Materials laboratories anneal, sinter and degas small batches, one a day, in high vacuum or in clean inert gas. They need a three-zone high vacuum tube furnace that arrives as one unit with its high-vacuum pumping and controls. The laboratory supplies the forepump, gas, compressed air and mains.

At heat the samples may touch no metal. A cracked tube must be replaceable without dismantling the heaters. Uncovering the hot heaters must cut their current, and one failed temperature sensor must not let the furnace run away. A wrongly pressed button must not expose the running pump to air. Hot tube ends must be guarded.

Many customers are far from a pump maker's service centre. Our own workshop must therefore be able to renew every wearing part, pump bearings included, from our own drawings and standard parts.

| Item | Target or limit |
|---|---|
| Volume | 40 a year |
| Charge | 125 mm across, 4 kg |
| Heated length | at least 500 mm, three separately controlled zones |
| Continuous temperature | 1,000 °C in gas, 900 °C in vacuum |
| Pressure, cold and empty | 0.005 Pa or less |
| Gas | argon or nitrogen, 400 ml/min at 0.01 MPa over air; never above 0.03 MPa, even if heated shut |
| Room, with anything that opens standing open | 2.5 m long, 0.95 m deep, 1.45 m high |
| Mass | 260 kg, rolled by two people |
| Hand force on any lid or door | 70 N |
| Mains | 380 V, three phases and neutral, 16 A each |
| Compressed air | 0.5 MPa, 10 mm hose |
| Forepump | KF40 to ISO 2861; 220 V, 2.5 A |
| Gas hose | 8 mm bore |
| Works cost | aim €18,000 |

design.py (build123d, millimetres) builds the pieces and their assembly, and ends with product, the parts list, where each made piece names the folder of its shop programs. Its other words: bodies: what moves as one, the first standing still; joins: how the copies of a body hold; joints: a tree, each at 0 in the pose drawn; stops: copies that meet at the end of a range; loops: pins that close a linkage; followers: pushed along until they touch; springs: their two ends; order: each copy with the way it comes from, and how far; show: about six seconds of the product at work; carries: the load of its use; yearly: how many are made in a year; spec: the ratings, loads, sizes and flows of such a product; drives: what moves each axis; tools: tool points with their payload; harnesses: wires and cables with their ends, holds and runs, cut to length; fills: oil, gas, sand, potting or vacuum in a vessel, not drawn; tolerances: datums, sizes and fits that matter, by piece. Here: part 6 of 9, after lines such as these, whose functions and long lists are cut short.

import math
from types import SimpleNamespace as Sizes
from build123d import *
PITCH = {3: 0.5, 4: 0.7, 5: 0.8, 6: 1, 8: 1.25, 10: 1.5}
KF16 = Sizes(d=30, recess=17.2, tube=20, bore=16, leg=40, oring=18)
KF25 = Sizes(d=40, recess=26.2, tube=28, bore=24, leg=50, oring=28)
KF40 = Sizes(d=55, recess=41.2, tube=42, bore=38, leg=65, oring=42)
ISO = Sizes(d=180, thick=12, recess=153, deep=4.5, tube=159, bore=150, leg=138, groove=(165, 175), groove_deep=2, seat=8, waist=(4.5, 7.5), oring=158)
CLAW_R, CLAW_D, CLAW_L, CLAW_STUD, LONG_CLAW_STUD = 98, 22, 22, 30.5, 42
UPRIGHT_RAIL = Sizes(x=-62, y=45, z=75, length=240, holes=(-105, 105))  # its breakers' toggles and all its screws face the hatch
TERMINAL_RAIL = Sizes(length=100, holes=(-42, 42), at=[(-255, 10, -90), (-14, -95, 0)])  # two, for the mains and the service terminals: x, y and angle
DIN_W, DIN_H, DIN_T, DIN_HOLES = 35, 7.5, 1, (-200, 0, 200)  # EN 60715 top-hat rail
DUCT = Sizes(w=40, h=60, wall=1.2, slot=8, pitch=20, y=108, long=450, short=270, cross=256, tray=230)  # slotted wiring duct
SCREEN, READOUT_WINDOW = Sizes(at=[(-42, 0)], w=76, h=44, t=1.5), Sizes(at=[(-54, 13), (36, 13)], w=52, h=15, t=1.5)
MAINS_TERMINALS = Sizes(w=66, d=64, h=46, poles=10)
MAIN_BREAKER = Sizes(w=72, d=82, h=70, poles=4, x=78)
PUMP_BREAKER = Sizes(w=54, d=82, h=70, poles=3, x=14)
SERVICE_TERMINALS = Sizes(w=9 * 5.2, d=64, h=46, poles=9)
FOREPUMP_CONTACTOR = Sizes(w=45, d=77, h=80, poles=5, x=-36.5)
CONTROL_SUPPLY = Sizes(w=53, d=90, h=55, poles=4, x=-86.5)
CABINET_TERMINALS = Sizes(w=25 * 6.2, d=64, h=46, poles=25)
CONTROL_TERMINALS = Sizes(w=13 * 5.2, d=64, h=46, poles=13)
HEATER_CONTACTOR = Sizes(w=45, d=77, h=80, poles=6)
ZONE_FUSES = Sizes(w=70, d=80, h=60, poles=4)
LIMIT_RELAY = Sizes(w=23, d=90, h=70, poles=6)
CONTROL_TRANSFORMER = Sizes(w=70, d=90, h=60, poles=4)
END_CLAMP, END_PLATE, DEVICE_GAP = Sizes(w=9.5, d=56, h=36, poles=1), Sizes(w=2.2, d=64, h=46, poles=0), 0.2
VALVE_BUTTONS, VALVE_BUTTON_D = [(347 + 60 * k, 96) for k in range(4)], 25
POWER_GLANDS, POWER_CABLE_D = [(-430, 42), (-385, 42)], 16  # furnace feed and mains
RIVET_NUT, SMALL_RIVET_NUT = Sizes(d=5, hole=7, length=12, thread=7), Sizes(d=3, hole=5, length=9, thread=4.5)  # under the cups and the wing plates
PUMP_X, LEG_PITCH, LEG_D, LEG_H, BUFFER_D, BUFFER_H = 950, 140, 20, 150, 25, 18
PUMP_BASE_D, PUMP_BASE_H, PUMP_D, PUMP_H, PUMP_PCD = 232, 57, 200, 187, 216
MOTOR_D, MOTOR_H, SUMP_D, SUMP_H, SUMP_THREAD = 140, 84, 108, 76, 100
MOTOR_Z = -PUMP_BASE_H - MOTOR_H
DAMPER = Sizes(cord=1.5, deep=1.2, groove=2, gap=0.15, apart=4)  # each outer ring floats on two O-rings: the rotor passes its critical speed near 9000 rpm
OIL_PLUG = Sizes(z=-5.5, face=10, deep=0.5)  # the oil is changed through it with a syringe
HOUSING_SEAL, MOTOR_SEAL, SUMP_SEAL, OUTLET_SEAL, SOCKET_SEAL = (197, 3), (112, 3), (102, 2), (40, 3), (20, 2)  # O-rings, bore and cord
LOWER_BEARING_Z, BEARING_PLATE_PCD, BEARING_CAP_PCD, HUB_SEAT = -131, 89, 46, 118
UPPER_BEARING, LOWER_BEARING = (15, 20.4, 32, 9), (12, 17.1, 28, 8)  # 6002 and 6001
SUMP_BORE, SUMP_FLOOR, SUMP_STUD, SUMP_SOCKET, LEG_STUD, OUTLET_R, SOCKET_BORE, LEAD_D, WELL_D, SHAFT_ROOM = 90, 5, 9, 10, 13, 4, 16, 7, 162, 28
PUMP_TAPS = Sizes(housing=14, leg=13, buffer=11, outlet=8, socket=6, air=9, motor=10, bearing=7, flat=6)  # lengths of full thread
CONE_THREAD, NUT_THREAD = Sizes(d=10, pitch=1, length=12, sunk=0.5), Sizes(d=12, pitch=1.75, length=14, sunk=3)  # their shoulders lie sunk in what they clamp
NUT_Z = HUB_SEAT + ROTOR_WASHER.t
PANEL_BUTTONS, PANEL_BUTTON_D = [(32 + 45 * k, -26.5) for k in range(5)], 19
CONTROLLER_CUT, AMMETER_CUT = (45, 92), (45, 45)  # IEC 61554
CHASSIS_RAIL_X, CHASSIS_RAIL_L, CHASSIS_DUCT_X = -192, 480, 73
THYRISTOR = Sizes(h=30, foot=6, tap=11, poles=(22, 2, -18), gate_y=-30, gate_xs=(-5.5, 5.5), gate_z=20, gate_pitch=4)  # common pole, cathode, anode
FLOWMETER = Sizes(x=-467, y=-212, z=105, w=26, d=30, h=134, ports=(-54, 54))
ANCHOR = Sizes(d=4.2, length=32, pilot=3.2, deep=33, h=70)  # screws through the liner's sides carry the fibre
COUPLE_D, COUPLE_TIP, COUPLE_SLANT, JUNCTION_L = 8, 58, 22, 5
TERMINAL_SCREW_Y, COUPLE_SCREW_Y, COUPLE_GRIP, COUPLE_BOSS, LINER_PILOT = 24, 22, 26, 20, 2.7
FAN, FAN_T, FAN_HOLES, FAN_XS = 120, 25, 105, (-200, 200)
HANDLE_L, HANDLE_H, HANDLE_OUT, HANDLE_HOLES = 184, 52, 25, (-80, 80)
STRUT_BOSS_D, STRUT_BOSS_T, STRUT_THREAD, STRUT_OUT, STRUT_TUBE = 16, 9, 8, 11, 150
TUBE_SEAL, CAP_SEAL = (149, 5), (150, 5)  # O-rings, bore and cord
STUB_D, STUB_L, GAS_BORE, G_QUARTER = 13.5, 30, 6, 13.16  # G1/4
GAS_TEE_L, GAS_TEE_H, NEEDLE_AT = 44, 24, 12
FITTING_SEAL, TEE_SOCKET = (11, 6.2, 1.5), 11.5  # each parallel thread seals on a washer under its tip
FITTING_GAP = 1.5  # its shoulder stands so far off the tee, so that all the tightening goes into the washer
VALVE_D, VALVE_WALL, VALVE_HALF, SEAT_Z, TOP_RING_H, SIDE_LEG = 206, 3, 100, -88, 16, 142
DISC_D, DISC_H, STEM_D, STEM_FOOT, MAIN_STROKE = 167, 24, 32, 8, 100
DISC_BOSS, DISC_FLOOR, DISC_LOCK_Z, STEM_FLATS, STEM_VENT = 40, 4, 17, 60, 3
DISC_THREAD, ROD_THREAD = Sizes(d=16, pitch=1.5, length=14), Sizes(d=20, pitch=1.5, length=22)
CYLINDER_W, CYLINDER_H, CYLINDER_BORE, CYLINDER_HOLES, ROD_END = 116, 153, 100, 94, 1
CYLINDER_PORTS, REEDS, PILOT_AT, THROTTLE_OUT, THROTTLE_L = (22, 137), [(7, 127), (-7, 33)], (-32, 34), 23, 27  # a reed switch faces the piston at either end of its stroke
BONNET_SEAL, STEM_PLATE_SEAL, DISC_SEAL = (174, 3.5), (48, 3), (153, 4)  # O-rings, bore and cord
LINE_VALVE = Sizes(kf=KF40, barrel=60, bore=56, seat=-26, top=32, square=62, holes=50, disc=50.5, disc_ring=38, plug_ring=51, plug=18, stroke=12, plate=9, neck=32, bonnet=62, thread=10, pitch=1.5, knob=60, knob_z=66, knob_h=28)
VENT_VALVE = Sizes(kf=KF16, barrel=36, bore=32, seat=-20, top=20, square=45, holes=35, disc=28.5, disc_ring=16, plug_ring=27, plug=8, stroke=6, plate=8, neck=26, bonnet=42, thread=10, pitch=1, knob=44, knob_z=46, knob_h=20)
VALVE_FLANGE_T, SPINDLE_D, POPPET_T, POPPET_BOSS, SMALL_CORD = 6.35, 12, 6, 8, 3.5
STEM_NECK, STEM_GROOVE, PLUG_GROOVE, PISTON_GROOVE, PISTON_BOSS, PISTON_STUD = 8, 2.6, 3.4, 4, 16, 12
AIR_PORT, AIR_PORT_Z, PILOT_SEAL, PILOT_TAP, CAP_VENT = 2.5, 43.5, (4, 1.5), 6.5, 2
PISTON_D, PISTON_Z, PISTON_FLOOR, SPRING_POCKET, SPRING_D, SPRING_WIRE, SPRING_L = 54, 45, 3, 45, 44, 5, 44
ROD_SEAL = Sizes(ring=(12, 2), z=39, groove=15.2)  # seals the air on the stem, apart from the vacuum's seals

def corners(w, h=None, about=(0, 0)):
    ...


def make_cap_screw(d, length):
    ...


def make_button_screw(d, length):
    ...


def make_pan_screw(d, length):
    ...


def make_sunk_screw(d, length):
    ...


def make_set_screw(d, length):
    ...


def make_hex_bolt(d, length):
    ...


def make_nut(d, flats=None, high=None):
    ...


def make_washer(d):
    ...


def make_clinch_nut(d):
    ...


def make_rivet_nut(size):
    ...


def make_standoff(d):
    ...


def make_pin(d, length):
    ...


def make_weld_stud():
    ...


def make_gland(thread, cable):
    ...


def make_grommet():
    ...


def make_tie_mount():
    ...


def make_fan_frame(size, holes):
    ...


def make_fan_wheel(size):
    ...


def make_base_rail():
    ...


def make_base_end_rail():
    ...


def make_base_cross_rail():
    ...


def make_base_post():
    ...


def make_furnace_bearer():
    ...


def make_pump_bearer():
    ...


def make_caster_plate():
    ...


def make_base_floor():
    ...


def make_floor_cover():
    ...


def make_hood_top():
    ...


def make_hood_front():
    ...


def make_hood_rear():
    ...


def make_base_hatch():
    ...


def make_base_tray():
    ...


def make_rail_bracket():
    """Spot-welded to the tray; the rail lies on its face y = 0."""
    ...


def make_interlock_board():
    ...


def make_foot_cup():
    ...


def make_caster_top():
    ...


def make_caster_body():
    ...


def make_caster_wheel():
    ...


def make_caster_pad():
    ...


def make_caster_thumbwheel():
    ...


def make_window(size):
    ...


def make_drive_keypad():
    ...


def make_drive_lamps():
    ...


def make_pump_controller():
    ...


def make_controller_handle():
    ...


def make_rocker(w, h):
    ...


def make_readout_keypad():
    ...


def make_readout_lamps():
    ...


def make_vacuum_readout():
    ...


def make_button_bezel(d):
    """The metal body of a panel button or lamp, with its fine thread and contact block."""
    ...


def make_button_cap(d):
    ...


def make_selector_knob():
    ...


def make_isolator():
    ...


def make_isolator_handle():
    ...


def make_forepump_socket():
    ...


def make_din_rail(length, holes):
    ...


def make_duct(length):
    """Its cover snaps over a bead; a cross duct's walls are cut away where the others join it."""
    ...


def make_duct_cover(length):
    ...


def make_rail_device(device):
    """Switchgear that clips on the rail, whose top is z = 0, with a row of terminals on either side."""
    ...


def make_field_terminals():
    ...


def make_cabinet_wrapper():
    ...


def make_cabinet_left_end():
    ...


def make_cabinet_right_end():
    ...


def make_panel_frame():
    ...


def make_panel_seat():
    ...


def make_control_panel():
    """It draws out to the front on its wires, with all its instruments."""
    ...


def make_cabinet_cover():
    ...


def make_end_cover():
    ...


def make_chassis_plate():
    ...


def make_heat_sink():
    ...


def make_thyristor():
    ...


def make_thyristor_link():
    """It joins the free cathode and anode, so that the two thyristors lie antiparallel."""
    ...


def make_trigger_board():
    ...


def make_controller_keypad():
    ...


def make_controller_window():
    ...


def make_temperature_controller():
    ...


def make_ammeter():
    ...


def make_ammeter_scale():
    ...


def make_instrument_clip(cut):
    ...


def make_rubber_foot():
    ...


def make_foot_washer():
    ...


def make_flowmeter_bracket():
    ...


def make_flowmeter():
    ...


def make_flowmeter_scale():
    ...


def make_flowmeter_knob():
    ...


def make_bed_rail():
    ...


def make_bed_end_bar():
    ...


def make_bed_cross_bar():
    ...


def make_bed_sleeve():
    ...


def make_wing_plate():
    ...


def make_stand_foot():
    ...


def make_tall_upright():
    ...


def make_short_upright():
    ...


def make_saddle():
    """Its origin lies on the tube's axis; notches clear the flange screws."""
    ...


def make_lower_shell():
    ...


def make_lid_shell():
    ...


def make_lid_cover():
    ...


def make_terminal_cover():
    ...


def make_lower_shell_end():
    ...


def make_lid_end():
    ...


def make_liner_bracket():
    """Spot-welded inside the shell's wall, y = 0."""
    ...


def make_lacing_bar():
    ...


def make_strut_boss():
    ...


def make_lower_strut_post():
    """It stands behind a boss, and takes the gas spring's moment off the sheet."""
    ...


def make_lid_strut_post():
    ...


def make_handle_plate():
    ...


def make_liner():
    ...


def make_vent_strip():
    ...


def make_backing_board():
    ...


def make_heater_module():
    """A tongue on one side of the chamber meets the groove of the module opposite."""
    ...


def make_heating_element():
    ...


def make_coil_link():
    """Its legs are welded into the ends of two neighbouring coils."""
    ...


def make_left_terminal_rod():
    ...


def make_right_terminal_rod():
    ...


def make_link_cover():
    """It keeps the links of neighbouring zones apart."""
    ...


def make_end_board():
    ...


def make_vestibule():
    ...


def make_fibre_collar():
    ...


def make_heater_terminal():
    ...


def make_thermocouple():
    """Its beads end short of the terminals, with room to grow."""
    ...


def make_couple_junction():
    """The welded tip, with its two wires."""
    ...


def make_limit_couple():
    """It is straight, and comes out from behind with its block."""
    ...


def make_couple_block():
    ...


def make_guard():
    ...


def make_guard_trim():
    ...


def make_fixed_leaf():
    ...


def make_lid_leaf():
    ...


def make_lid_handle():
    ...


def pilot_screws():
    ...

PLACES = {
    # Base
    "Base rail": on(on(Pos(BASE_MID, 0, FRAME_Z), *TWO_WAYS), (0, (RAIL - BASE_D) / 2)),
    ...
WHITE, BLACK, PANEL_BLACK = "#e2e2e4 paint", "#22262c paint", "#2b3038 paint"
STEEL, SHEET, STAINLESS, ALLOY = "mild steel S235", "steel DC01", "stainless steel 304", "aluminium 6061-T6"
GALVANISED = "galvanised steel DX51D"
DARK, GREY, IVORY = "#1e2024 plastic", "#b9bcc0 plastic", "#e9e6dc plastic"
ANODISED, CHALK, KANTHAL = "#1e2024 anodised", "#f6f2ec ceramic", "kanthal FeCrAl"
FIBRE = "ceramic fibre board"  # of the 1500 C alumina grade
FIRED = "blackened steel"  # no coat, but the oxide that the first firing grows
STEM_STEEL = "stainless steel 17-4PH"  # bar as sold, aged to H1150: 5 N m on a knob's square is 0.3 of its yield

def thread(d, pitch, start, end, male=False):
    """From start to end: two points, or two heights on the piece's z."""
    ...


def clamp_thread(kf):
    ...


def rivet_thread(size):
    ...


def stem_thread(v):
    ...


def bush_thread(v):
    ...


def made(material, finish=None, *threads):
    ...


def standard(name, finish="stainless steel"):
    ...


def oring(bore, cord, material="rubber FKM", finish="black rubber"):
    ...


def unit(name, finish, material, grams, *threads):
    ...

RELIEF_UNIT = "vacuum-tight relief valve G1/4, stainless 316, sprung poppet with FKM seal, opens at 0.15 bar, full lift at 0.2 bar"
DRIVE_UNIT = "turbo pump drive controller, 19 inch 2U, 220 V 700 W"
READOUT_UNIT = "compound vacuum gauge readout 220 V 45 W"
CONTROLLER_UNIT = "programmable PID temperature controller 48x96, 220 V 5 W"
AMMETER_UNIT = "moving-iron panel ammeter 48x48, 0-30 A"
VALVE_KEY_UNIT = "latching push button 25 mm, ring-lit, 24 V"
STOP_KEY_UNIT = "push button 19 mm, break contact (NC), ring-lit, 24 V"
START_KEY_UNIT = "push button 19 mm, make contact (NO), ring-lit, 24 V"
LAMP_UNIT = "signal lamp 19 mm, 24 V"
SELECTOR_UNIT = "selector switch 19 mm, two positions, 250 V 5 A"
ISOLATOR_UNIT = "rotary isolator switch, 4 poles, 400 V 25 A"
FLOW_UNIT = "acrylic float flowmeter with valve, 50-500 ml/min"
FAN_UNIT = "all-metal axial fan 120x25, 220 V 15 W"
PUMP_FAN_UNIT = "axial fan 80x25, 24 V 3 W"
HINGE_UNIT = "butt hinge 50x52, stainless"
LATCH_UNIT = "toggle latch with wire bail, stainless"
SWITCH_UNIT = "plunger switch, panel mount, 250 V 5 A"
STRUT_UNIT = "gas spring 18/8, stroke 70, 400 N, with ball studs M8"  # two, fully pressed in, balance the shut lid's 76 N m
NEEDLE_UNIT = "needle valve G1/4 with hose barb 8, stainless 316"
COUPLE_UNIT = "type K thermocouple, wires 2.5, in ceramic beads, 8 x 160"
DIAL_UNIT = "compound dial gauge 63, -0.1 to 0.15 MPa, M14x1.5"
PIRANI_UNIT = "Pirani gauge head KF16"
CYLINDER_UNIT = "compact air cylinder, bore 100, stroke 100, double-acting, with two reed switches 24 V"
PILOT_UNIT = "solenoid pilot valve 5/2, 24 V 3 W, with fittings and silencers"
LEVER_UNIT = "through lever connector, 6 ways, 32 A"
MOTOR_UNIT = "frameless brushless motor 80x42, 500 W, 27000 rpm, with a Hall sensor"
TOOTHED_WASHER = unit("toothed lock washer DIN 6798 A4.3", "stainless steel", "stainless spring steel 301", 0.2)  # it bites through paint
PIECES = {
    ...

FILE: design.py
    "Caster bolt": standard("ISO4017 M6x10 with thread lock"),
    "Foot cup": made(ALLOY, "#d3283a paint"),
    "Cup nut": unit("flush rivet nut M5, knurled", "zinc steel", STEEL, 2, rivet_thread(RIVET_NUT)),
    # Electrics of the base
    "Base tray": made(GALVANISED, "zinc steel"),
    "Base nut": standard("CLINCH M5"),
    "Tray screw": standard("ISO7045 M5x6"),
    "Rail bracket": made(GALVANISED, "zinc steel"),
    "DIN rail": unit("DIN rail 35x7.5, 240 long", "zinc steel", SHEET, 82),
    "Terminal rail": unit("DIN rail 35x7.5, 100 long", "zinc steel", SHEET, 34),
    "Device nut": standard("CLINCH M4"),
    "Device screw": standard("ISO7045 M4x6"),
    "Mains terminals": unit("push-in rail terminals, 10 ways, 4 mm2; 5 and 10 are PE terminals that clamp the rail", GREY, "PA6 V0", 150),
    "Main breaker": unit("circuit breaker, 4 poles, 400 V C16", IVORY, "PA6 V0", 460),
    "Pump breaker": unit("circuit breaker, 3 poles, 400 V C10", IVORY, "PA6 V0", 345),
    "Service terminals": unit("push-in rail terminals, 9 ways bridged in threes, 2.5 mm2; 7 to 9 are PE terminals that clamp the rail", GREY, "PA6 V0", 85),
    "Forepump contactor": unit("contactor 9 A, coil 24 V DC", GREY, "PA6 V0", 360),
    "Control supply": unit("rail power supply 220 V to 24 V, 60 W", GREY, "PC V0", 200),
    "Field terminals": unit("push-in terminal strip, 12 ways, 15 A", DARK, "PBT-GF30 V0", 75),
    "Field screw": standard("ISO7045 M4x12"),
    "Cross duct": unit("slotted wiring duct 40x60, 256 long", GREY, "PVC", 50),
    "Cross duct cover": unit("cover for wiring duct 40, 256 long", GREY, "PVC", 21),
    "Long duct": unit("slotted wiring duct 40x60, 450 long", GREY, "PVC", 96),
    "Long duct cover": unit("cover for wiring duct 40, 450 long", GREY, "PVC", 37),
    "Short duct": unit("slotted wiring duct 40x60, 270 long", GREY, "PVC", 58),
    "Short duct cover": unit("cover for wiring duct 40, 270 long", GREY, "PVC", 22),
    "Tray duct": unit("slotted wiring duct 40x60, 230 long", GREY, "PVC", 49),
    "Tray duct cover": unit("cover for wiring duct 40, 230 long", GREY, "PVC", 19),
    "Tie mount": unit("self-adhesive cable tie mount 20x20", IVORY, "PA6", 1),
    "Interlock board": made("FR4", "green plastic"),
    "Board standoff": standard("STANDOFF M3x10"),
    "Board screw": standard("ISO7045 M3x6"),
    "Earth stud": standard("STUD M4x12"),
    "Earth washer": TOOTHED_WASHER,
    "Earth nut": standard("ISO4032 M4"),
    "Pump controller": unit(DRIVE_UNIT, PANEL_BLACK, SHEET, 6000),
    "Controller screen": unit(DRIVE_UNIT, "#bfe6f5 plastic", "acrylic", 6),
    "Drive keypad": unit(DRIVE_UNIT, "#4c525b rubber", "silicone", 8),
    "Drive lamps": unit(DRIVE_UNIT, "#c9d65c plastic", "PC", 1),
    "Controller handle": unit(DRIVE_UNIT, "chrome", STEEL, 35),
    "Controller rocker": unit(DRIVE_UNIT, "#e0352f plastic", "PC", 4),
    "Vacuum readout": unit(READOUT_UNIT, "#b4b6ba paint", ALLOY, 2400),
    "Readout window": unit(READOUT_UNIT, "#3c1518 plastic", "acrylic", 2),
    "Readout keypad": unit(READOUT_UNIT, "#a3a5ab rubber", "silicone", 7),
    "Readout lamps": unit(READOUT_UNIT, "#5c1a1e plastic", "PC", 2),
    "Readout rocker": unit(READOUT_UNIT, DARK, "PC", 3),
    "Instrument screw": standard("ISO7045 M5x8 with thread lock"),
    "Valve button": unit(VALVE_KEY_UNIT, "chrome", STAINLESS, 35, thread(VALVE_BUTTON_D, 1, 0, -16, True)),
    "Valve button cap": unit(VALVE_KEY_UNIT, "stainless steel", STAINLESS, 6),
    "Valve button nut": unit("panel nut M25x1", "chrome", "brass C360", 6, thread(VALVE_BUTTON_D, 1, 0, 3)),
    "Isolator": unit(ISOLATOR_UNIT, GREY, "PA6 V0", 140),
    "Isolator handle": unit(ISOLATOR_UNIT, "#c8281e plastic", "PA6", 20),
    "Long device screw": standard("ISO7045 M4x10"),
    "Forepump socket": unit("round panel socket, 3 poles, 250 V 10 A", "chrome", "zinc", 40, thread(22, 1, 0, -12, True)),
    "Socket nut": unit("panel nut M22x1", "chrome", "brass C360", 5, thread(22, 1, 0, 3)),
    "Power gland": unit("cable gland M25x1.5", DARK, "PA6", 22, thread(25, 1.5, 0, -8, True)),
    "Power gland nut": unit("gland nut M25x1.5", DARK, "PA6", 3, thread(25, 1.5, 0, 5)),
    "Cable gland": unit("cable gland M20x1.5", DARK, "PA6", 14, thread(20, 1.5, 0, -8, True)),

    "Conduit gland": unit("conduit gland M20x1.5 for corrugated conduit 15.8", DARK, "PA6", 14, thread(20, 1.5, 0, -8, True)),
    "Cable gland nut": unit("gland nut M20x1.5", DARK, "PA6", 2, thread(20, 1.5, 0, 5)),
    "Signal gland": unit("cable gland M12x1.5", DARK, "PA6", 5, thread(12, 1.5, 0, -8, True)),
    "Signal gland nut": unit("gland nut M12x1.5", DARK, "PA6", 1, thread(12, 1.5, 0, 5)),
    # Control cabinet
    "Cabinet wrapper": made(SHEET, WHITE),
    "Cabinet left end": made(SHEET, WHITE),
    "Cabinet right end": made(SHEET, WHITE),
    "Cabinet cover": made(SHEET, WHITE),
    "End cover": made(SHEET, WHITE),
    "Cabinet nut": standard("CLINCH M6"),
    "Rubber foot": unit("conical rubber foot 45x21 with steel washer", "black rubber", "rubber NBR", 32),
    "Foot washer": unit("wide washer ISO 7093, 15x5.3x1.2", "zinc steel", STEEL, 1.5),
    "Foot screw": standard("ISO4762 M5x45 with thread lock"),
    "Control panel": made(SHEET, PANEL_BLACK),
    "Panel frame": made(SHEET, WHITE),
    "Panel seat": made(SHEET, WHITE),
    "Panel stud": unit("weld stud M4x12, ISO 13918 PT, coppered steel", "copper", STEEL, 1.2, thread(4, PITCH[4], 1.5, 12, True)),
    "Small nut": standard("ISO4032 M4"),
    "Temperature controller": unit(CONTROLLER_UNIT, "#a4adb1 plastic", "ABS V0", 220),
    "Controller window": unit(CONTROLLER_UNIT, "#263546 plastic", "PC", 3),
    "Controller keypad": unit(CONTROLLER_UNIT, "#2c3a4a rubber", "silicone", 3),
    "Controller clip": unit("panel mounting clip 45x92", IVORY, "acetal (POM)", 12),
    "Ammeter": unit(AMMETER_UNIT, "#30343a plastic", "ABS V0", 80),
    "Ammeter scale": unit(AMMETER_UNIT, "white paint", ALLOY, 4),
    "Ammeter clip": unit("panel mounting clip 45x45", IVORY, "acetal (POM)", 8),
    "Signal lamp": unit(LAMP_UNIT, "chrome", STAINLESS, 18, thread(PANEL_BUTTON_D, 1, 0, -16, True)),
    "Lamp lens": unit(LAMP_UNIT, "#c9d3e6 plastic", "PC", 1),
    "Stop button": unit(STOP_KEY_UNIT, "chrome", STAINLESS, 20, thread(PANEL_BUTTON_D, 1, 0, -16, True)),
    "Start button": unit(START_KEY_UNIT, "chrome", STAINLESS, 20, thread(PANEL_BUTTON_D, 1, 0, -16, True)),
    "Stop button cap": unit(STOP_KEY_UNIT, "#e0606a plastic", "PC", 1),
    "Start button cap": unit(START_KEY_UNIT, "stainless steel", STAINLESS, 3),
    "Selector switch": unit(SELECTOR_UNIT, "chrome", STAINLESS, 22, thread(PANEL_BUTTON_D, 1, 0, -16, True)),
    "Selector knob": unit(SELECTOR_UNIT, "stainless steel", STAINLESS, 5),
    "Panel button nut": unit("panel nut M19x1", "chrome", "brass C360", 4, thread(PANEL_BUTTON_D, 1, 0, 3)),
    "Chassis plate": made(GALVANISED, "zinc steel"),
    "Chassis standoff": standard("STANDOFF M5x10"),
    "Chassis screw": standard("ISO7045 M5x10"),
    "Chassis rail": unit("DIN rail 35x7.5, 480 long", "zinc steel", SHEET, 164),
    "Cabinet terminals": unit("push-in rail terminals, 25 ways of 6.2, 4 mm2; 5, 12, 15, 18 and 25 are PE terminals that clamp the rail", GREY, "PA6 V0", 240),
    "Control terminals": unit("push-in rail terminals, 13 ways of 5.2, with bridges of 7 and 3, 2.5 mm2", GREY, "PA6 V0", 120),
    "Heater contactor": unit("contactor 25 A with a make and a break auxiliary, coil 24 V AC", GREY, "PA6 V0", 380),
    "Zone fuses": unit("fuse holder, 4 poles, with fast fuses 10x38, three of 12 A and one of 2 A", IVORY, "PA6 V0", 240),
    "Control transformer": unit("rail transformer 220 V to 24 V, 25 VA, fused", GREY, "PC V0", 600),
    "Limit relay": unit("over-temperature cut-out relay, three type K channels, manual reset, 220 V", GREY, "PC V0", 200),
    "End clamp": unit("end clamp for DIN rail 35, 9.5 wide", GREY, "PA6 V0", 12),
    "Terminal end plate": unit("end plate for rail terminals, 2.2 wide", GREY, "PA6 V0", 4),
    "Heat sink": made("aluminium 6063-T6"),
    "Thyristor": unit("thyristor module, antiparallel pair, 1200 V 55 A", IVORY, "PBT-GF30 V0", 100, *[thread(5, PITCH[5], (0, y, THYRISTOR.h), (0, y, THYRISTOR.h - THYRISTOR.tap)) for y in THYRISTOR.poles]),
    "Thyristor screw": standard("ISO4762 M5x12"),
    "Thyristor link": made("copper ETP", "tin"),
    "Pole screw": standard("ISO7045 M5x10"),
    "Trigger board": made("FR4", "green plastic"),
    "Flowmeter bracket": made(SHEET, WHITE),
    "Flowmeter": unit(FLOW_UNIT, "clear", "acrylic", 150, *[thread(10, 1, (0, y, 0), (0, y, -9), True) for y in FLOWMETER.ports]),
    "Flowmeter scale": unit(FLOW_UNIT, "#e8cf5a plastic", "PVC", 1),
    "Flowmeter knob": unit(FLOW_UNIT, "chrome", "brass C360", 20),
    "Flowmeter nut": unit("panel nut M10x1", "chrome", "brass C360", 3, thread(10, 1, 0, 4)),
    # Black frame and stands
    "Bed rail": made(STEEL, BLACK),
    "Bed end bar": made(STEEL, BLACK),
    "Bed cross bar": made(STEEL, BLACK),
    "Bed sleeve": unit("steel spacer sleeve 10x6.4x18", "zinc steel", STEEL, 6.5),
    "Bed bolt": standard("ISO4762 M6x30"),
    "Wing plate": made(STAINLESS),
    "Bed rivet nut": unit("flush rivet nut M3, knurled", "zinc steel", STEEL, 0.7, rivet_thread(SMALL_RIVET_NUT)),
    "Wing plate screw": standard("ISO10642 M3x12"),
    "Stand foot": made(ALLOY),
    "Stand bolt": standard("ISO4762 M6x25"),
    "Stand washer": standard("ISO7089 M6"),
    "Stand nut": standard("ISO4032 M6"),
    "Tall upright": made(ALLOY),
    "Short upright": made(ALLOY),
    "Saddle": made(ALLOY),
    "Upright screw": standard("ISO4762 M6x20"),
    # Furnace halves
    "Lower shell": made(SHEET, WHITE),
    "Lower shell end": made(SHEET, WHITE),
    "Lid shell": made(SHEET, WHITE),
    "Lid end": made(SHEET, WHITE),
    "Lid cover": made(SHEET, WHITE),
    "Terminal cover": made(GALVANISED, "zinc steel"),
    "Service screw": standard("TAPPING 4.2x9.5 with teeth under its head"),
    "Liner bracket": made(SHEET, WHITE),
    "Strut boss": made(STEEL, WHITE),
    "Lower strut post": made(STEEL, WHITE),
    "Lid strut post": made(STEEL, WHITE),
    "Handle plate": made(SHEET, WHITE),
    "Liner": made(STAINLESS),
    "Liner stud": unit("weld stud M4x12 for earth, ISO 13918 PT, stainless", "stainless steel", STAINLESS, 1.2, thread(4, PITCH[4], 1.5, 12, True)),
    "Lacing bar": made(STAINLESS),
    "Vent strip": made(STAINLESS),
    "Strip nut": standard("CLINCH M4"),
    "Strip screw": standard("ISO7380 M4x8 with high-temperature thread lock"),
    "Backing board": made(FIBRE, CHALK),
    "Heater module": made(FIBRE, CHALK),
    "Heating element": made(KANTHAL, FIRED),
    "Coil link": made(KANTHAL, FIRED),
    "Left terminal rod": made(KANTHAL, FIRED),
    "Right terminal rod": made(KANTHAL, FIRED),
    "Link cover": made(FIBRE, CHALK),
    "End board": made(FIBRE, CHALK),
    "Vestibule": made(FIBRE, CHALK),
    "Fibre collar": made(FIBRE, CHALK),
    "Fibre anchor": standard("TAPPING 4.2x32"),
    "Heater terminal": unit("steatite terminal block, 2 ways, 25 A", IVORY, "ceramic steatite", 45),
    "Terminal screw": standard("TAPPING 3.5x13"),
    "Thermocouple": unit(COUPLE_UNIT, IVORY, "ceramic Al2O3", 22),
    "Couple junction": unit(COUPLE_UNIT, FIRED, "nickel alloy 200", 15),  # one wire is NiCr, the other NiAl
    "Limit couple": unit("type K thermocouple, wires 2.5, in a ceramic tube, 8 x 110", IVORY, "ceramic Al2O3", 25),
    "Couple block": unit("steatite thermocouple terminal block", IVORY, "ceramic steatite", 30, thread(3, 0.5, (0, -COUPLE_BOSS / 2, COUPLE_GRIP), (0, -COUPLE_D / 2, COUPLE_GRIP))),
    "Couple set screw": standard("ISO4026 M3x6"),
    "Guard": made(STAINLESS),
    "Guard trim": unit("silicone edge trim, U 4x7, 530 long", "black rubber", "silicone", 14),
    "Guard nut": standard("CLINCH M5"),
    "Guard screw": standard("ISO4762 M5x8"),
    "Shell fan": unit(FAN_UNIT, BLACK, "aluminium A380", 260),
    "Shell fan wheel": unit(FAN_UNIT, BLACK, SHEET, 110),
    "Fan screw": standard("ISO4762 M4x30 with thread lock"),
    "Grommet": unit("silicone grommet 25/15", "black rubber", "silicone", 2),
    "Fixed leaf": unit(HINGE_UNIT, "stainless steel", STAINLESS, 55),
    "Lid leaf": unit(HINGE_UNIT, "stainless steel", STAINLESS, 45),
    "Hinge nut": standard("CLINCH M5"),
    "Hinge screw": standard("ISO7380 M5x10 with thread lock"),
    "Lid handle": unit("bar handle, 160 centres, M6", "stainless steel", STAINLESS, 190, *[thread(6, 1, (x, 0, 0), (x, 0, 14)) for x in HANDLE_HOLES]),
    "Handle washer": unit("mica laminate washer 12x6.4x2", IVORY, "mica sheet", 0.4),
    "Handle screw": standard("ISO4017 M6x16 with thread lock"),
    "Latch base": unit(LATCH_UNIT, "chrome", STAINLESS, 11),
    "Latch lever": unit(LATCH_UNIT, "chrome", STAINLESS, 12),
    "Latch bail": unit(LATCH_UNIT, "chrome", STAINLESS, 5),
    "Latch keeper": unit("keeper for toggle latch, stainless", "chrome", STAINLESS, 3),
    "Latch nut": standard("CLINCH M3"),
    "Latch screw": standard("ISO7045 M3x6 with thread lock"),
    "Lid bumper": unit("self-adhesive silicone bumper 22x7", "black rubber", "silicone", 2),
    "Lid switch": unit(SWITCH_UNIT, DARK, "bakelite", 40, thread(10, 1, -1, 3, True)),
    "Lid switch plunger": unit(SWITCH_UNIT, "stainless steel", STAINLESS, 4),
    "Lid switch nut": unit("thin panel nut M10x1", "chrome", "brass C360", 2, thread(10, 1, 0, 2.5)),
    "Gas spring tube": unit(STRUT_UNIT, BLACK, STEEL, 120),
    "Gas spring rod": unit(STRUT_UNIT, "chrome", "steel C45", 60),
    "Ball stud": unit(STRUT_UNIT, "zinc steel", "steel C45", 8, thread(STRUT_THREAD, PITCH[STRUT_THREAD], 0, 1 - STRUT_BOSS_T, True)),
    # Tube, flanges and gas inlet
    "Quartz tube": made("quartz glass", "clear"),
    "Pressure ring": made(STAINLESS),
    "Tube seal": oring(*TUBE_SEAL, "silicone", "#9c3a32 rubber"),
    "Seal spacer": made(STAINLESS),
    "Tube cushion": made("PTFE"),
    "Inlet sleeve": made(STAINLESS),
    "Cap seal": oring(*CAP_SEAL, "silicone", "#9c3a32 rubber"),
    "End cap": made(STAINLESS),
    "Flange screw": standard("ISO4762 M5x16"),
    "Gas stub": made(STAINLESS, None, thread(G_QUARTER, 1.337, STUB_L - FITTING_GAP, STUB_L + 10, True)),
    "Gas tee": unit("gauge tee G1/4, M14x1.5, stainless 316", "stainless steel", "stainless steel 316", 95, thread(G_QUARTER, 1.337, 0, TEE_SOCKET), thread(G_QUARTER, 1.337, GAS_TEE_L, GAS_TEE_L - TEE_SOCKET), thread(14, 1.5, (0, GAS_TEE_H, GAS_TEE_L / 2), (0, GAS_TEE_H - TEE_SOCKET, GAS_TEE_L / 2))),
    "Fitting seal": unit("soft copper sealing washer 11x6.2x1.5", "copper", "copper ETP", 0.9),
    "Needle valve": unit(NEEDLE_UNIT, "stainless steel", "stainless steel 316", 100, thread(G_QUARTER, 1.337, FITTING_GAP, -10, True), thread(6, 1, (25, 0, NEEDLE_AT), (9, 0, NEEDLE_AT))),
    "Needle stem": unit(NEEDLE_UNIT, "chrome", "stainless steel 316", 33, thread(6, 1, 4, 25, True)),
    "Dial gauge": unit(DIAL_UNIT, "chrome", STAINLESS, 155),
    "Dial face": unit(DIAL_UNIT, "white paint", ALLOY, 6),
    "Dial socket": unit(DIAL_UNIT, "brass", "brass CW617N", 25, thread(14, 1.5, 0, -10, True)),
    "Dial pointer": unit(DIAL_UNIT, BLACK, ALLOY, 0.4),
    "Dial glass": unit(DIAL_UNIT, "clear", "soda-lime glass", 9),
    "Outlet sleeve": made(STAINLESS),
    "Manifold": made(STAINLESS),
    "Small port": made(STAINLESS),
    "Ion port": made(STAINLESS),
    "Pirani head": unit(PIRANI_UNIT, "stainless steel", STAINLESS, 130),
    "Pirani socket": unit(PIRANI_UNIT, DARK, "bakelite", 10),
    "Pirani cap": unit(PIRANI_UNIT, "white plastic", "ABS", 25),
    "Ion head": unit("hot-cathode ion gauge head KF25, metal", "stainless steel", STAINLESS, 260),
    "Relief valve": unit(RELIEF_UNIT, "stainless steel", "stainless steel 316", 70, thread(G_QUARTER, 1.337, 0, TEE_SOCKET)),
    "Relief poppet": unit(RELIEF_UNIT, "stainless steel", "stainless steel 316", 3.5),
    # Bellows, rings and clamps
    "Large bellows": made("stainless steel 316L"),
    "Large cuff": made(STAINLESS),
    "Stay bridge": made(STAINLESS),
    "Stay sleeve": made("phosphor bronze"),
    "Conical seat washer": unit("conical seat DIN 6319 D 7.1, stainless A4", "stainless steel", "stainless steel 316", 1.4),
    "Spherical washer": unit("spherical washer DIN 6319 C 6.4, stainless A4", "stainless steel", "stainless steel 316", 1),
    "Stay screw": standard("ISO4762 M6x100"),
    "Stay nut": standard("ISO4032 M6 all-metal, self-locking"),
    "Weld flange": made(STAINLESS),
    "ISO ring": unit("ISO-K 160 centring ring", "aluminium", ALLOY, 35),
    "ISO seal": oring(ISO.oring, 5.3),
    "Claw bolt": unit("ISO-K double claw clamp M8, bolt jaw", "stainless steel", STAINLESS, 75, thread(8, 1.25, 12, CLAW_STUD, True)),
    "Long claw bolt": unit("ISO-K double claw clamp M8, long bolt jaw", "stainless steel", STAINLESS, 80, thread(8, 1.25, 12, LONG_CLAW_STUD, True)),
    "Claw jaw": unit("ISO-K double claw clamp M8, loose jaw", "stainless steel", STAINLESS, 55),
    "Claw nut": standard("ISO4032 M8"),
    "KF40 ring": unit("KF40 centring ring", "stainless steel", STAINLESS, 18),
    "KF40 seal": oring(KF40.oring, 5),
    "KF40 clamp fork": unit("KF40 clamp, forked half", "aluminium", "aluminium A380", 35, clamp_thread(KF40)),
    "KF40 clamp tongue": unit("KF40 clamp, tongued half", "aluminium", "aluminium A380", 35),
    "KF16 ring": unit("KF16 centring ring", "stainless steel", STAINLESS, 4),
    "KF16 seal": oring(KF16.oring, 5),
    "KF16 clamp fork": unit("KF16 clamp, forked half", "aluminium", "aluminium A380", 19, clamp_thread(KF16)),
    "KF16 clamp tongue": unit("KF16 clamp, tongued half", "aluminium", "aluminium A380", 19),
    "KF25 ring": unit("KF25 centring ring", "stainless steel", STAINLESS, 10),
    "KF25 seal": oring(KF25.oring, 5),
    "KF25 clamp fork": unit("KF25 clamp, forked half", "aluminium", "aluminium A380", 25, clamp_thread(KF25)),
    "KF25 clamp tongue": unit("KF25 clamp, tongued half", "aluminium", "aluminium A380", 25),
    "Clamp pin": standard("ISO2338 4x14"),
    "Wing screw": unit("wing screw M5x22 for KF clamp", "stainless steel", STAINLESS, 14, thread(5, 0.8, 0, -22, True)),
    # Main valve
    "Valve shell": made(STAINLESS),
    "Valve seat": made(STAINLESS),
    "Valve top ring": made(STAINLESS),
    "Valve neck": made(STAINLESS),
    "Valve side port": made(STAINLESS),
    "Valve bonnet": made(STAINLESS),
    "Bonnet seal": oring(*BONNET_SEAL),
    "Bonnet screw": standard("ISO4762 M6x16"),
    "Stem plate": made(STAINLESS),
    "Stem plate seal": oring(*STEM_PLATE_SEAL),
    "Stem plate washer": standard("DIN137 M5"),
    "Stem bellows": made("stainless steel 316L"),
    "Main stem": made(STAINLESS, None, *[thread(size.d, size.pitch, z, z + way * size.length, True) for size, z, way in ((DISC_THREAD, 0, -1), (ROD_THREAD, ROD_END - SEAT_Z - DISC_H, 1))]),
    "Main disc": made(STAINLESS, None, thread(DISC_THREAD.d, DISC_THREAD.pitch, DISC_H, DISC_FLOOR + 3)),
    "Disc set screw": standard("ISO4026 M4x12"),
    "Main disc seal": oring(*DISC_SEAL),
    "Air cylinder": unit(CYLINDER_UNIT, "aluminium", "aluminium 6063-T6", 2700, *[thread(G_QUARTER, 1.337, (CYLINDER_W / 2, 0, z), (CYLINDER_W / 2 - 7, 0, z)) for z in CYLINDER_PORTS], *[thread(4, 0.7, (x, CYLINDER_W / 2, z), (x, CYLINDER_W / 2 - 10, z)) for x, z in pilot_screws()]),
    "Cylinder rod": unit(CYLINDER_UNIT, "chrome", "steel C45", 1200, thread(20, 1.5, 0, 25)),
    "Cylinder screw": standard("ISO4762 M10x150"),
    "Throttle": unit("banjo flow control G1/4 for hose 6", "#8b8d88 plastic", "PBT-GF30", 35, thread(G_QUARTER, 1.337, 0, -6, True)),
    "Reed switch": unit(CYLINDER_UNIT, GREY, "PA6", 5),
    "Main pilot": unit(PILOT_UNIT, "aluminium", "aluminium A380", 200),
    "Silencer": unit(PILOT_UNIT, "brass", "sintered bronze", 6),
    "Hose clip": unit("self-adhesive clip for hose 6", IVORY, "PA6", 1),
    "Lever connector": unit(LEVER_UNIT, "#6f7579 plastic", "PA6 V0", 20),
    "Connector levers": unit(LEVER_UNIT, "#e0642a plastic", "PA6 V0", 2),
    # Side line
    "Line barrel": made(STAINLESS),
    "Line port": made(STAINLESS),
    "Line flange": made(STAINLESS),
    "Line disc": made(STAINLESS),
    "Line disc seal": oring(LINE_VALVE.disc_ring, SMALL_CORD),
    "Line bonnet seal": oring(LINE_VALVE.plug_ring, 2.5),
    "Circlip": unit("internal spiral retaining ring 12x0.4, single turn, stainless", "stainless steel", "stainless spring steel 301", 0.12) | {"flexible": True},
    "Stem seal": oring(8.5, 2),
    "Piston stem": made(STAINLESS, None, thread(8, 1.25, PISTON_Z, PISTON_Z + PISTON_STUD, True)),
    "Actuator housing": made(ALLOY, ANODISED),
    "Actuator piston": made(ALLOY, None, thread(8, 1.25, 0, PISTON_STUD)),
    "Piston seal": oring(PISTON_D - 6, 3, "rubber NBR"),
    "Rod seal": oring(*ROD_SEAL.ring, "rubber NBR"),
    "Actuator spring": made("spring steel"),
    "Actuator cap": made(ALLOY, ANODISED),
    "Actuator screw": standard("ISO4762 M4x60"),
    "Retaining screw": standard("ISO4762 M4x50"),
    "Roughing pilot": unit("solenoid pilot valve 3/2 with through port, 24 V 2 W", DARK, "PBT-GF30", 70),
    "Backing pilot": unit("solenoid pilot valve 3/2, 24 V 2 W", DARK, "PBT-GF30", 65),
    "Pilot seal": oring(*PILOT_SEAL, "rubber NBR"),
    "Pilot screw": standard("ISO4762 M3x20"),
    "Hand stem": made(STEM_STEEL, None, stem_thread(LINE_VALVE)),
    "Hand bonnet": made(ALLOY, ANODISED),
    "Hand bush": made("brass C360", None, bush_thread(LINE_VALVE)),
    "Handwheel": unit("seven-lobe knob 60, square bore 6", DARK, "PA6-GF30", 70),
    "Vent barrel": made(STAINLESS),
    "Vent port": made(STAINLESS),
    "Vent flange": made(STAINLESS),
    "Vent disc": made(STAINLESS),
    "Vent disc seal": oring(VENT_VALVE.disc_ring, SMALL_CORD),
    "Vent bonnet seal": oring(VENT_VALVE.plug_ring, 2.5),
    "Vent stem": made(STEM_STEEL, None, stem_thread(VENT_VALVE)),
    "Vent bonnet": made(ALLOY, ANODISED),
    "Vent bush": made("brass C360", None, bush_thread(VENT_VALVE)),
    "Vent knob": unit("seven-lobe knob 44, square bore 6", DARK, "PA6-GF30", 28),
    "Bush clip": unit("internal circlip DIN 472 18x1, stainless", "stainless steel", "stainless spring steel 301", 0.7) | {"flexible": True},
    "Hand bonnet screw": standard("ISO4762 M4x10"),
    "Knob screw": standard("ISO4762 M3x10 with thread lock"),
    "Knob cap": unit("push-in cap 13", "#2f86d8 plastic", "PP", 0.5),
    "Tee run": made(STAINLESS),
    "Tee branch": made(STAINLESS),
    "Small bellows": made("stainless steel 316L"),
    "Small cuff": made(STAINLESS),
    "Foreline stub": made(STAINLESS),
    # Turbomolecular pump
    "Pump housing": made(STAINLESS),
    "Pump base": made(ALLOY, None, *[thread(8, 1.25, (x, y, -PUMP_BASE_H), (x, y, PUMP_TAPS.leg - PUMP_BASE_H)) for x, y in corners(LEG_PITCH)]),
    "Housing seal": oring(*HOUSING_SEAL),
    "Housing screw": standard("ISO4762 M8x70"),
    "Motor housing": made(ALLOY, None, thread(SUMP_THREAD, 1.5, MOTOR_Z, LOWER_BEARING_Z)),
    "Motor seal": oring(*MOTOR_SEAL),
    "Motor screw": standard("ISO4762 M6x20 with thread lock"),
    "Motor stator": unit(MOTOR_UNIT, "blackened steel", "electrical steel M270-35A", 730),
    "Motor winding": unit(MOTOR_UNIT, "copper", "copper ETP", 190),
    "Motor magnet": unit(MOTOR_UNIT, "stainless steel", "magnet SmCo", 190),
    "Pump shaft": made("alloy steel 42CrMo4", None, *[thread(size.d, size.pitch, z, z + way * size.length, True) for size, z, way in ((CONE_THREAD, LOWER_BEARING_Z, -1), (NUT_THREAD, NUT_Z, 1))]),
    "Upper inner ring": standard("BEARING 6002"),  # both bearings are open, of class P4, with cages for high speed
    "Upper outer ring": standard("BEARING 6002"),
    "Upper damping ring": oring(UPPER_BEARING[2], DAMPER.cord),
    "Lower inner ring": standard("BEARING 6001"),
    "Lower outer ring": standard("BEARING 6001"),
    "Lower damping ring": oring(LOWER_BEARING[2], DAMPER.cord),
    "Wave washer": unit("bearing preload wave washer 28, 1.8 high when free", "blackened steel", "spring steel", 1),
    "Bearing clip": unit("internal circlip DIN 472 28x1.2, stainless", "stainless steel", "stainless spring steel 301", 2) | {"flexible": True},
    "Bearing plate": made(ALLOY),
    "Bearing cap": made(ALLOY),
    "Oil slinger": made("stainless steel 303"),
    "Bearing screw": standard("ISO4762 M4x10 with thread lock"),
    "Oil cone": made("stainless steel 303", None, thread(10, 1, 0, -13)),
    "Oil sump": made(ALLOY, None, thread(SUMP_THREAD, 1.5, 0, SUMP_STUD, True), thread(5, PITCH[5], (0, SUMP_D / 2 - OIL_PLUG.deep, OIL_PLUG.z), (0, SUMP_BORE / 2, OIL_PLUG.z))),
    "Oil plug": standard("ISO7380 M5x8 with an FKM seal under its head"),
    "Sump seal": oring(*SUMP_SEAL),
    "Rotor hub": made("aluminium 7075-T6"),
    "Outlet rotor disc": made("aluminium 7075-T6"),
    "Inlet rotor disc": made("aluminium 7075-T6"),
    "Rotor washer": made("stainless steel 303"),
    "Rotor nut": standard("ISO4032 M12 with thread lock"),
    "Trim screw": standard("ISO4026 M6x6 vented, with thread lock"),
    "Drag stator": made(ALLOY),
    "Outlet stator half": made(ALLOY),
    "Inlet stator half": made(ALLOY),
    "Stator spacer": made(ALLOY),
    "Stack spring": unit("single-turn wave spring washer 191, stainless, 3 high when free", "stainless steel", "stainless spring steel 301", 9),
    "Inlet screen": made(STAINLESS),
    "Screen ring": unit("snap ring 153, stainless", "stainless steel", "stainless spring steel 301", 13) | {"flexible": True},
    "Pump outlet": made(STAINLESS),
    "Outlet seal": oring(*OUTLET_SEAL),
    "Outlet screw": standard("ISO4762 M4x16"),
    "Pump socket": unit("hermetic flange socket, 8 poles, M27", "chrome", STAINLESS, 70, thread(27, 1.5, 8, 16, True)),
    "Socket seal": oring(*SOCKET_SEAL),
    "Socket screw": standard("ISO4762 M3x10"),
    "Pump plug": unit("round plug, 8 poles, M27, with cable clamp", "stainless steel", "zinc", 80, thread(27, 1.5, 8, 16)),
    "Pump leg": made(STAINLESS, None, thread(8, 1.25, LEG_H, LEG_H + LEG_STUD, True), thread(8, 1.25, 0, PUMP_TAPS.buffer)),
    "Pump buffer": unit("rubber buffer 25x18, M8 stud and M8 socket", "black rubber", "rubber NR", 25, thread(8, 1.25, BUFFER_H, BUFFER_H + 10, True), thread(8, 1.25, 0, 10)),
    "Buffer screw": standard("ISO4762 M8x12 with thread lock"),
    "Fan plate": made(STAINLESS),
    "Pump fan": unit(PUMP_FAN_UNIT, DARK, "PBT-GF30 V0", 60),
    "Pump fan wheel": unit(PUMP_FAN_UNIT, DARK, "PBT-GF30 V0", 25),
    "Fan grille": unit("wire finger guard for fan 80", "chrome", STEEL, 15),
    "Pump fan screw": standard("ISO4762 M4x35 with thread lock"),
    "Air block": unit("push-in air manifold, one inlet 10, two outlets 6", "aluminium", ALLOY, 70),
    "Air block screw": standard("ISO4762 M4x30"),
}


def copies(piece, name):
    return [place * piece for place in PLACES[name]]


if __name__ == "__main__":
    assembly = Compound(children=[
        *copies(make_base_rail(), "Base rail"),  # Base rail
        *copies(make_base_end_rail(), "Base end rail"),  # Base end rail
        *copies(make_base_cross_rail(), "Base cross rail"),  # Base cross rail
        *copies(make_caster_plate(), "Caster plate"),  # Caster plate
        *copies(make_base_post(), "Base post"),  # Base post
        *copies(make_furnace_bearer(), "Furnace bearer"),  # Furnace bearer
        *copies(make_pump_bearer(), "Pump bearer"),  # Pump bearer
        *copies(make_base_floor(), "Base floor"),  # Base floor
        *copies(make_floor_cover(), "Floor cover"),  # Floor cover
        *copies(make_hood_top(), "Hood top"),  # Hood top
        *copies(make_hood_front(), "Hood front"),  # Hood front
        *copies(make_hood_rear(), "Hood rear"),  # Hood rear
        *copies(make_base_hatch(), "Base hatch"),  # Base hatch
        *copies(make_clinch_nut(4), "Cover nut"),  # Cover nut
        *copies(make_washer(4), "Cover washer"),  # Cover washer
        *copies(make_pan_screw(4, 8), "Cover screw"),  # Cover screw
        *copies(make_caster_top(), "Caster top"),  # Caster top
        *copies(make_caster_body(), "Caster body"),  # Caster body
        *copies(make_caster_wheel(), "Caster wheel"),  # Caster wheel
        *copies(make_caster_pad(), "Caster pad"),  # Caster pad
        *copies(make_caster_thumbwheel(), "Caster thumbwheel"),  # Caster thumbwheel
        *copies(make_hex_bolt(6, 10), "Caster bolt"),  # Caster bolt
        *copies(make_foot_cup(), "Foot cup"),  # Foot cup
        *copies(make_rivet_nut(RIVET_NUT), "Cup nut"),  # Cup nut
        *copies(make_base_tray(), "Base tray"),  # Base tray
        *copies(make_clinch_nut(5), "Base nut"),  # Base nut
        *copies(make_pan_screw(5, 6), "Tray screw"),  # Tray screw
        *copies(make_rail_bracket(), "Rail bracket"),  # Rail bracket
        *copies(make_din_rail(UPRIGHT_RAIL.length, UPRIGHT_RAIL.holes), "DIN rail"),  # DIN rail
        *copies(make_din_rail(TERMINAL_RAIL.length, TERMINAL_RAIL.holes), "Terminal rail"),  # Terminal rail
        *copies(make_clinch_nut(4), "Device nut"),  # Device nut
        *copies(make_pan_screw(4, 6), "Device screw"),  # Device screw
        *copies(make_rail_device(MAINS_TERMINALS), "Mains terminals"),  # Mains terminals
        *copies(make_rail_device(MAIN_BREAKER), "Main breaker"),  # Main breaker
        *copies(make_rail_device(PUMP_BREAKER), "Pump breaker"),  # Pump breaker
        *copies(make_rail_device(SERVICE_TERMINALS), "Service terminals"),  # Service terminals
        *copies(make_rail_device(FOREPUMP_CONTACTOR), "Forepump contactor"),  # Forepump contactor
        *copies(make_rail_device(CONTROL_SUPPLY), "Control supply"),  # Control supply
        *copies(make_field_terminals(), "Field terminals"),  # Field terminals
        *copies(make_pan_screw(4, 12), "Field screw"),  # Field screw
        *copies(make_duct(DUCT.cross), "Cross duct"),  # Cross duct
        *copies(make_duct_cover(DUCT.cross), "Cross duct cover"),  # Cross duct cover
        *copies(make_duct(DUCT.long), "Long duct"),  # Long duct
        *copies(make_duct_cover(DUCT.long), "Long duct cover"),  # Long duct cover
        *copies(make_duct(DUCT.short), "Short duct"),  # Short duct
        *copies(make_duct_cover(DUCT.short), "Short duct cover"),  # Short duct cover
        *copies(make_duct(DUCT.tray), "Tray duct"),  # Tray duct
        *copies(make_duct_cover(DUCT.tray), "Tray duct cover"),  # Tray duct cover
        *copies(make_tie_mount(), "Tie mount"),  # Tie mount
        *copies(make_interlock_board(), "Interlock board"),  # Interlock board
        *copies(make_standoff(3), "Board standoff"),  # Board standoff
        *copies(make_pan_screw(3, 6), "Board screw"),  # Board screw
        *copies(make_pin(4, 12), "Earth stud"),  # Earth stud
        *copies(make_washer(4), "Earth washer"),  # Earth washer
        *copies(make_nut(4), "Earth nut"),  # Earth nut
        *copies(make_pump_controller(), "Pump controller"),  # Pump controller
        *copies(make_window(SCREEN), "Controller screen"),  # Controller screen
        *copies(make_drive_keypad(), "Drive keypad"),  # Drive keypad
        *copies(make_drive_lamps(), "Drive lamps"),  # Drive lamps
        *copies(make_controller_handle(), "Controller handle"),  # Controller handle
        *copies(make_rocker(18, 23), "Controller rocker"),  # Controller rocker
        *copies(make_vacuum_readout(), "Vacuum readout"),  # Vacuum readout
        *copies(make_window(READOUT_WINDOW), "Readout window"),  # Readout window
        *copies(make_readout_keypad(), "Readout keypad"),  # Readout keypad
        *copies(make_readout_lamps(), "Readout lamps"),  # Readout lamps
        *copies(make_rocker(16, 21), "Readout rocker"),  # Readout rocker
        *copies(make_pan_screw(5, 8), "Instrument screw"),  # Instrument screw
        *copies(make_button_bezel(VALVE_BUTTON_D), "Valve button"),  # Valve button
        *copies(make_button_cap(VALVE_BUTTON_D), "Valve button cap"),  # Valve button cap
        *copies(make_nut(VALVE_BUTTON_D, 29, 3), "Valve button nut"),  # Valve button nut
        *copies(make_isolator(), "Isolator"),  # Isolator
        *copies(make_isolator_handle(), "Isolator handle"),  # Isolator handle
        *copies(make_pan_screw(4, 10), "Long device screw"),  # Long device screw
        *copies(make_forepump_socket(), "Forepump socket"),  # Forepump socket
        *copies(make_nut(22, 26, 3), "Socket nut"),  # Socket nut
        *copies(make_gland(25, POWER_CABLE_D), "Power gland"),  # Power gland
        *copies(make_nut(25, 32, 5), "Power gland nut"),  # Power gland nut
        *copies(make_gland(20, 12), "Cable gland"),  # Cable gland
        *copies(make_gland(20, 15.8), "Conduit gland"),  # Conduit gland
        *copies(make_nut(20, 26, 5), "Cable gland nut"),  # Cable gland nut
        *copies(make_gland(12, 5), "Signal gland"),  # Signal gland
        *copies(make_nut(12, 17, 5), "Signal gland nut"),  # Signal gland nut
        *copies(make_cabinet_wrapper(), "Cabinet wrapper"),  # Cabinet wrapper
        *copies(make_cabinet_left_end(), "Cabinet left end"),  # Cabinet left end
        *copies(make_cabinet_right_end(), "Cabinet right end"),  # Cabinet right end
        *copies(make_cabinet_cover(), "Cabinet cover"),  # Cabinet cover
        *copies(make_end_cover(), "End cover"),  # End cover
        *copies(make_clinch_nut(6), "Cabinet nut"),  # Cabinet nut
        *copies(make_rubber_foot(), "Rubber foot"),  # Rubber foot
        *copies(make_foot_washer(), "Foot washer"),  # Foot washer
        *copies(make_cap_screw(5, 45), "Foot screw"),  # Foot screw
        *copies(make_control_panel(), "Control panel"),  # Control panel
        *copies(make_panel_frame(), "Panel frame"),  # Panel frame
        *copies(make_panel_seat(), "Panel seat"),  # Panel seat

        *copies(make_weld_stud(), "Panel stud"),  # Panel stud
        *copies(make_nut(4), "Small nut"),  # Small nut
        *copies(make_temperature_controller(), "Temperature controller"),  # Temperature controller
        *copies(make_controller_window(), "Controller window"),  # Controller window
        *copies(make_controller_keypad(), "Controller keypad"),  # Controller keypad
        *copies(make_instrument_clip(CONTROLLER_CUT), "Controller clip"),  # Controller clip
        *copies(make_ammeter(), "Ammeter"),  # Ammeter
        *copies(make_ammeter_scale(), "Ammeter scale"),  # Ammeter scale
        *copies(make_instrument_clip(AMMETER_CUT), "Ammeter clip"),  # Ammeter clip
        *copies(make_button_bezel(PANEL_BUTTON_D), "Signal lamp"),  # Signal lamp
        *copies(make_button_cap(PANEL_BUTTON_D), "Lamp lens"),  # Lamp lens
        *copies(make_button_bezel(PANEL_BUTTON_D), "Stop button"),  # Stop button
        *copies(make_button_bezel(PANEL_BUTTON_D), "Start button"),  # Start button
        *copies(make_button_cap(PANEL_BUTTON_D), "Stop button cap"),  # Stop button cap
        *copies(make_button_cap(PANEL_BUTTON_D), "Start button cap"),  # Start button cap
        *copies(make_button_bezel(PANEL_BUTTON_D), "Selector switch"),  # Selector switch
        *copies(make_selector_knob(), "Selector knob"),  # Selector knob
        *copies(make_nut(PANEL_BUTTON_D, 22, 3), "Panel button nut"),  # Panel button nut
        *copies(make_chassis_plate(), "Chassis plate"),  # Chassis plate
        *copies(make_standoff(5), "Chassis standoff"),  # Chassis standoff
        *copies(make_pan_screw(5, 10), "Chassis screw"),  # Chassis screw
        *copies(make_din_rail(CHASSIS_RAIL_L, DIN_HOLES), "Chassis rail"),  # Chassis rail
        *copies(make_rail_device(CABINET_TERMINALS), "Cabinet terminals"),  # Cabinet terminals
        *copies(make_rail_device(END_CLAMP), "End clamp"),  # End clamp
        *copies(make_rail_device(END_PLATE), "Terminal end plate"),  # Terminal end plate
        *copies(make_rail_device(CONTROL_TERMINALS), "Control terminals"),  # Control terminals
        *copies(make_rail_device(HEATER_CONTACTOR), "Heater contactor"),  # Heater contactor
        *copies(make_rail_device(ZONE_FUSES), "Zone fuses"),  # Zone fuses
        *copies(make_rail_device(CONTROL_TRANSFORMER), "Control transformer"),  # Control transformer
        *copies(make_rail_device(LIMIT_RELAY), "Limit relay"),  # Limit relay
        *copies(make_heat_sink(), "Heat sink"),  # Heat sink
        *copies(make_thyristor(), "Thyristor"),  # Thyristor
        *copies(make_cap_screw(5, 12), "Thyristor screw"),  # Thyristor screw
        *copies(make_thyristor_link(), "Thyristor link"),  # Thyristor link
        *copies(make_pan_screw(5, 10), "Pole screw"),  # Pole screw
        *copies(make_trigger_board(), "Trigger board"),  # Trigger board
        *copies(make_flowmeter_bracket(), "Flowmeter bracket"),  # Flowmeter bracket
        *copies(make_flowmeter(), "Flowmeter"),  # Flowmeter
        *copies(make_flowmeter_scale(), "Flowmeter scale"),  # Flowmeter scale
        *copies(make_flowmeter_knob(), "Flowmeter knob"),  # Flowmeter knob
        *copies(make_nut(10, 14, 4), "Flowmeter nut"),  # Flowmeter nut
        *copies(make_bed_rail(), "Bed rail"),  # Bed rail
        *copies(make_bed_end_bar(), "Bed end bar"),  # Bed end bar
        *copies(make_bed_cross_bar(), "Bed cross bar"),  # Bed cross bar
        *copies(make_bed_sleeve(), "Bed sleeve"),  # Bed sleeve
        *copies(make_cap_screw(6, 30), "Bed bolt"),  # Bed bolt
        *copies(make_wing_plate(), "Wing plate"),  # Wing plate
        *copies(make_rivet_nut(SMALL_RIVET_NUT), "Bed rivet nut"),  # Bed rivet nut
        *copies(make_sunk_screw(3, 12), "Wing plate screw"),  # Wing plate screw
        *copies(make_stand_foot(), "Stand foot"),  # Stand foot
        *copies(make_cap_screw(6, 25), "Stand bolt"),  # Stand bolt
        *copies(make_washer(6), "Stand washer"),  # Stand washer
        *copies(make_nut(6), "Stand nut"),  # Stand nut
        *copies(make_tall_upright(), "Tall upright"),  # Tall upright
        *copies(make_short_upright(), "Short upright"),  # Short upright
        *copies(make_saddle(), "Saddle"),  # Saddle
        *copies(make_cap_screw(6, 20), "Upright screw"),  # Upright screw
        *copies(make_lower_shell(), "Lower shell"),  # Lower shell
        *copies(make_lower_shell_end(), "Lower shell end"),  # Lower shell end
        *copies(make_lid_shell(), "Lid shell"),  # Lid shell
        *copies(make_lid_end(), "Lid end"),  # Lid end
        *copies(make_lid_cover(), "Lid cover"),  # Lid cover
        *copies(make_terminal_cover(), "Terminal cover"),  # Terminal cover
        *copies(make_pan_screw(4.2, 9.5), "Service screw"),  # Service screw
        *copies(make_liner_bracket(), "Liner bracket"),  # Liner bracket
        *copies(make_strut_boss(), "Strut boss"),  # Strut boss
        *copies(make_lower_strut_post(), "Lower strut post"),  # Lower strut post
        *copies(make_lid_strut_post(), "Lid strut post"),  # Lid strut post
        *copies(make_handle_plate(), "Handle plate"),  # Handle plate
        *copies(make_liner(), "Liner"),  # Liner
        *copies(make_weld_stud(), "Liner stud"),  # Liner stud
        *copies(make_lacing_bar(), "Lacing bar"),  # Lacing bar
        *copies(make_vent_strip(), "Vent strip"),  # Vent strip
        *copies(make_clinch_nut(4), "Strip nut"),  # Strip nut
        *copies(make_button_screw(4, 8), "Strip screw"),  # Strip screw
        *copies(make_backing_board(), "Backing board"),  # Backing board
        *copies(make_heater_module(), "Heater module"),  # Heater module
        *copies(make_heating_element(), "Heating element"),  # Heating element
        *copies(make_coil_link(), "Coil link"),  # Coil link
        *copies(make_left_terminal_rod(), "Left terminal rod"),  # Left terminal rod
        *copies(make_right_terminal_rod(), "Right terminal rod"),  # Right terminal rod
        *copies(make_link_cover(), "Link cover"),  # Link cover
        *copies(make_end_board(), "End board"),  # End board
        *copies(make_vestibule(), "Vestibule"),  # Vestibule
        *copies(make_fibre_collar(), "Fibre collar"),  # Fibre collar
        *copies(make_pan_screw(ANCHOR.d, ANCHOR.length), "Fibre anchor"),  # Fibre anchor
        *copies(make_heater_terminal(), "Heater terminal"),  # Heater terminal
        *copies(make_pan_screw(3.5, 13), "Terminal screw"),  # Terminal screw
        *copies(make_thermocouple(), "Thermocouple"),  # Thermocouple
        *copies(make_couple_junction(), "Couple junction"),  # Couple junction
        *copies(make_limit_couple(), "Limit couple"),  # Limit couple
        *copies(make_couple_block(), "Couple block"),  # Couple block
        *copies(make_set_screw(3, 6), "Couple set screw"),  # Couple set screw
        *copies(make_guard(), "Guard"),  # Guard
        *copies(make_guard_trim(), "Guard trim"),  # Guard trim
        *copies(make_clinch_nut(5), "Guard nut"),  # Guard nut
        *copies(make_cap_screw(5, 8), "Guard screw"),  # Guard screw
        *copies(make_fan_frame(FAN, FAN_HOLES), "Shell fan"),  # Shell fan
        *copies(make_fan_wheel(FAN), "Shell fan wheel"),  # Shell fan wheel
        *copies(make_cap_screw(4, 30), "Fan screw"),  # Fan screw
        *copies(make_grommet(), "Grommet"),  # Grommet
        *copies(make_fixed_leaf(), "Fixed leaf"),  # Fixed leaf
        *copies(make_lid_leaf(), "Lid leaf"),  # Lid leaf
        *copies(make_clinch_nut(5), "Hinge nut"),  # Hinge nut
        *copies(make_button_screw(5, 10), "Hinge screw"),  # Hinge screw
        *copies(make_lid_handle(), "Lid handle"),  # Lid handle
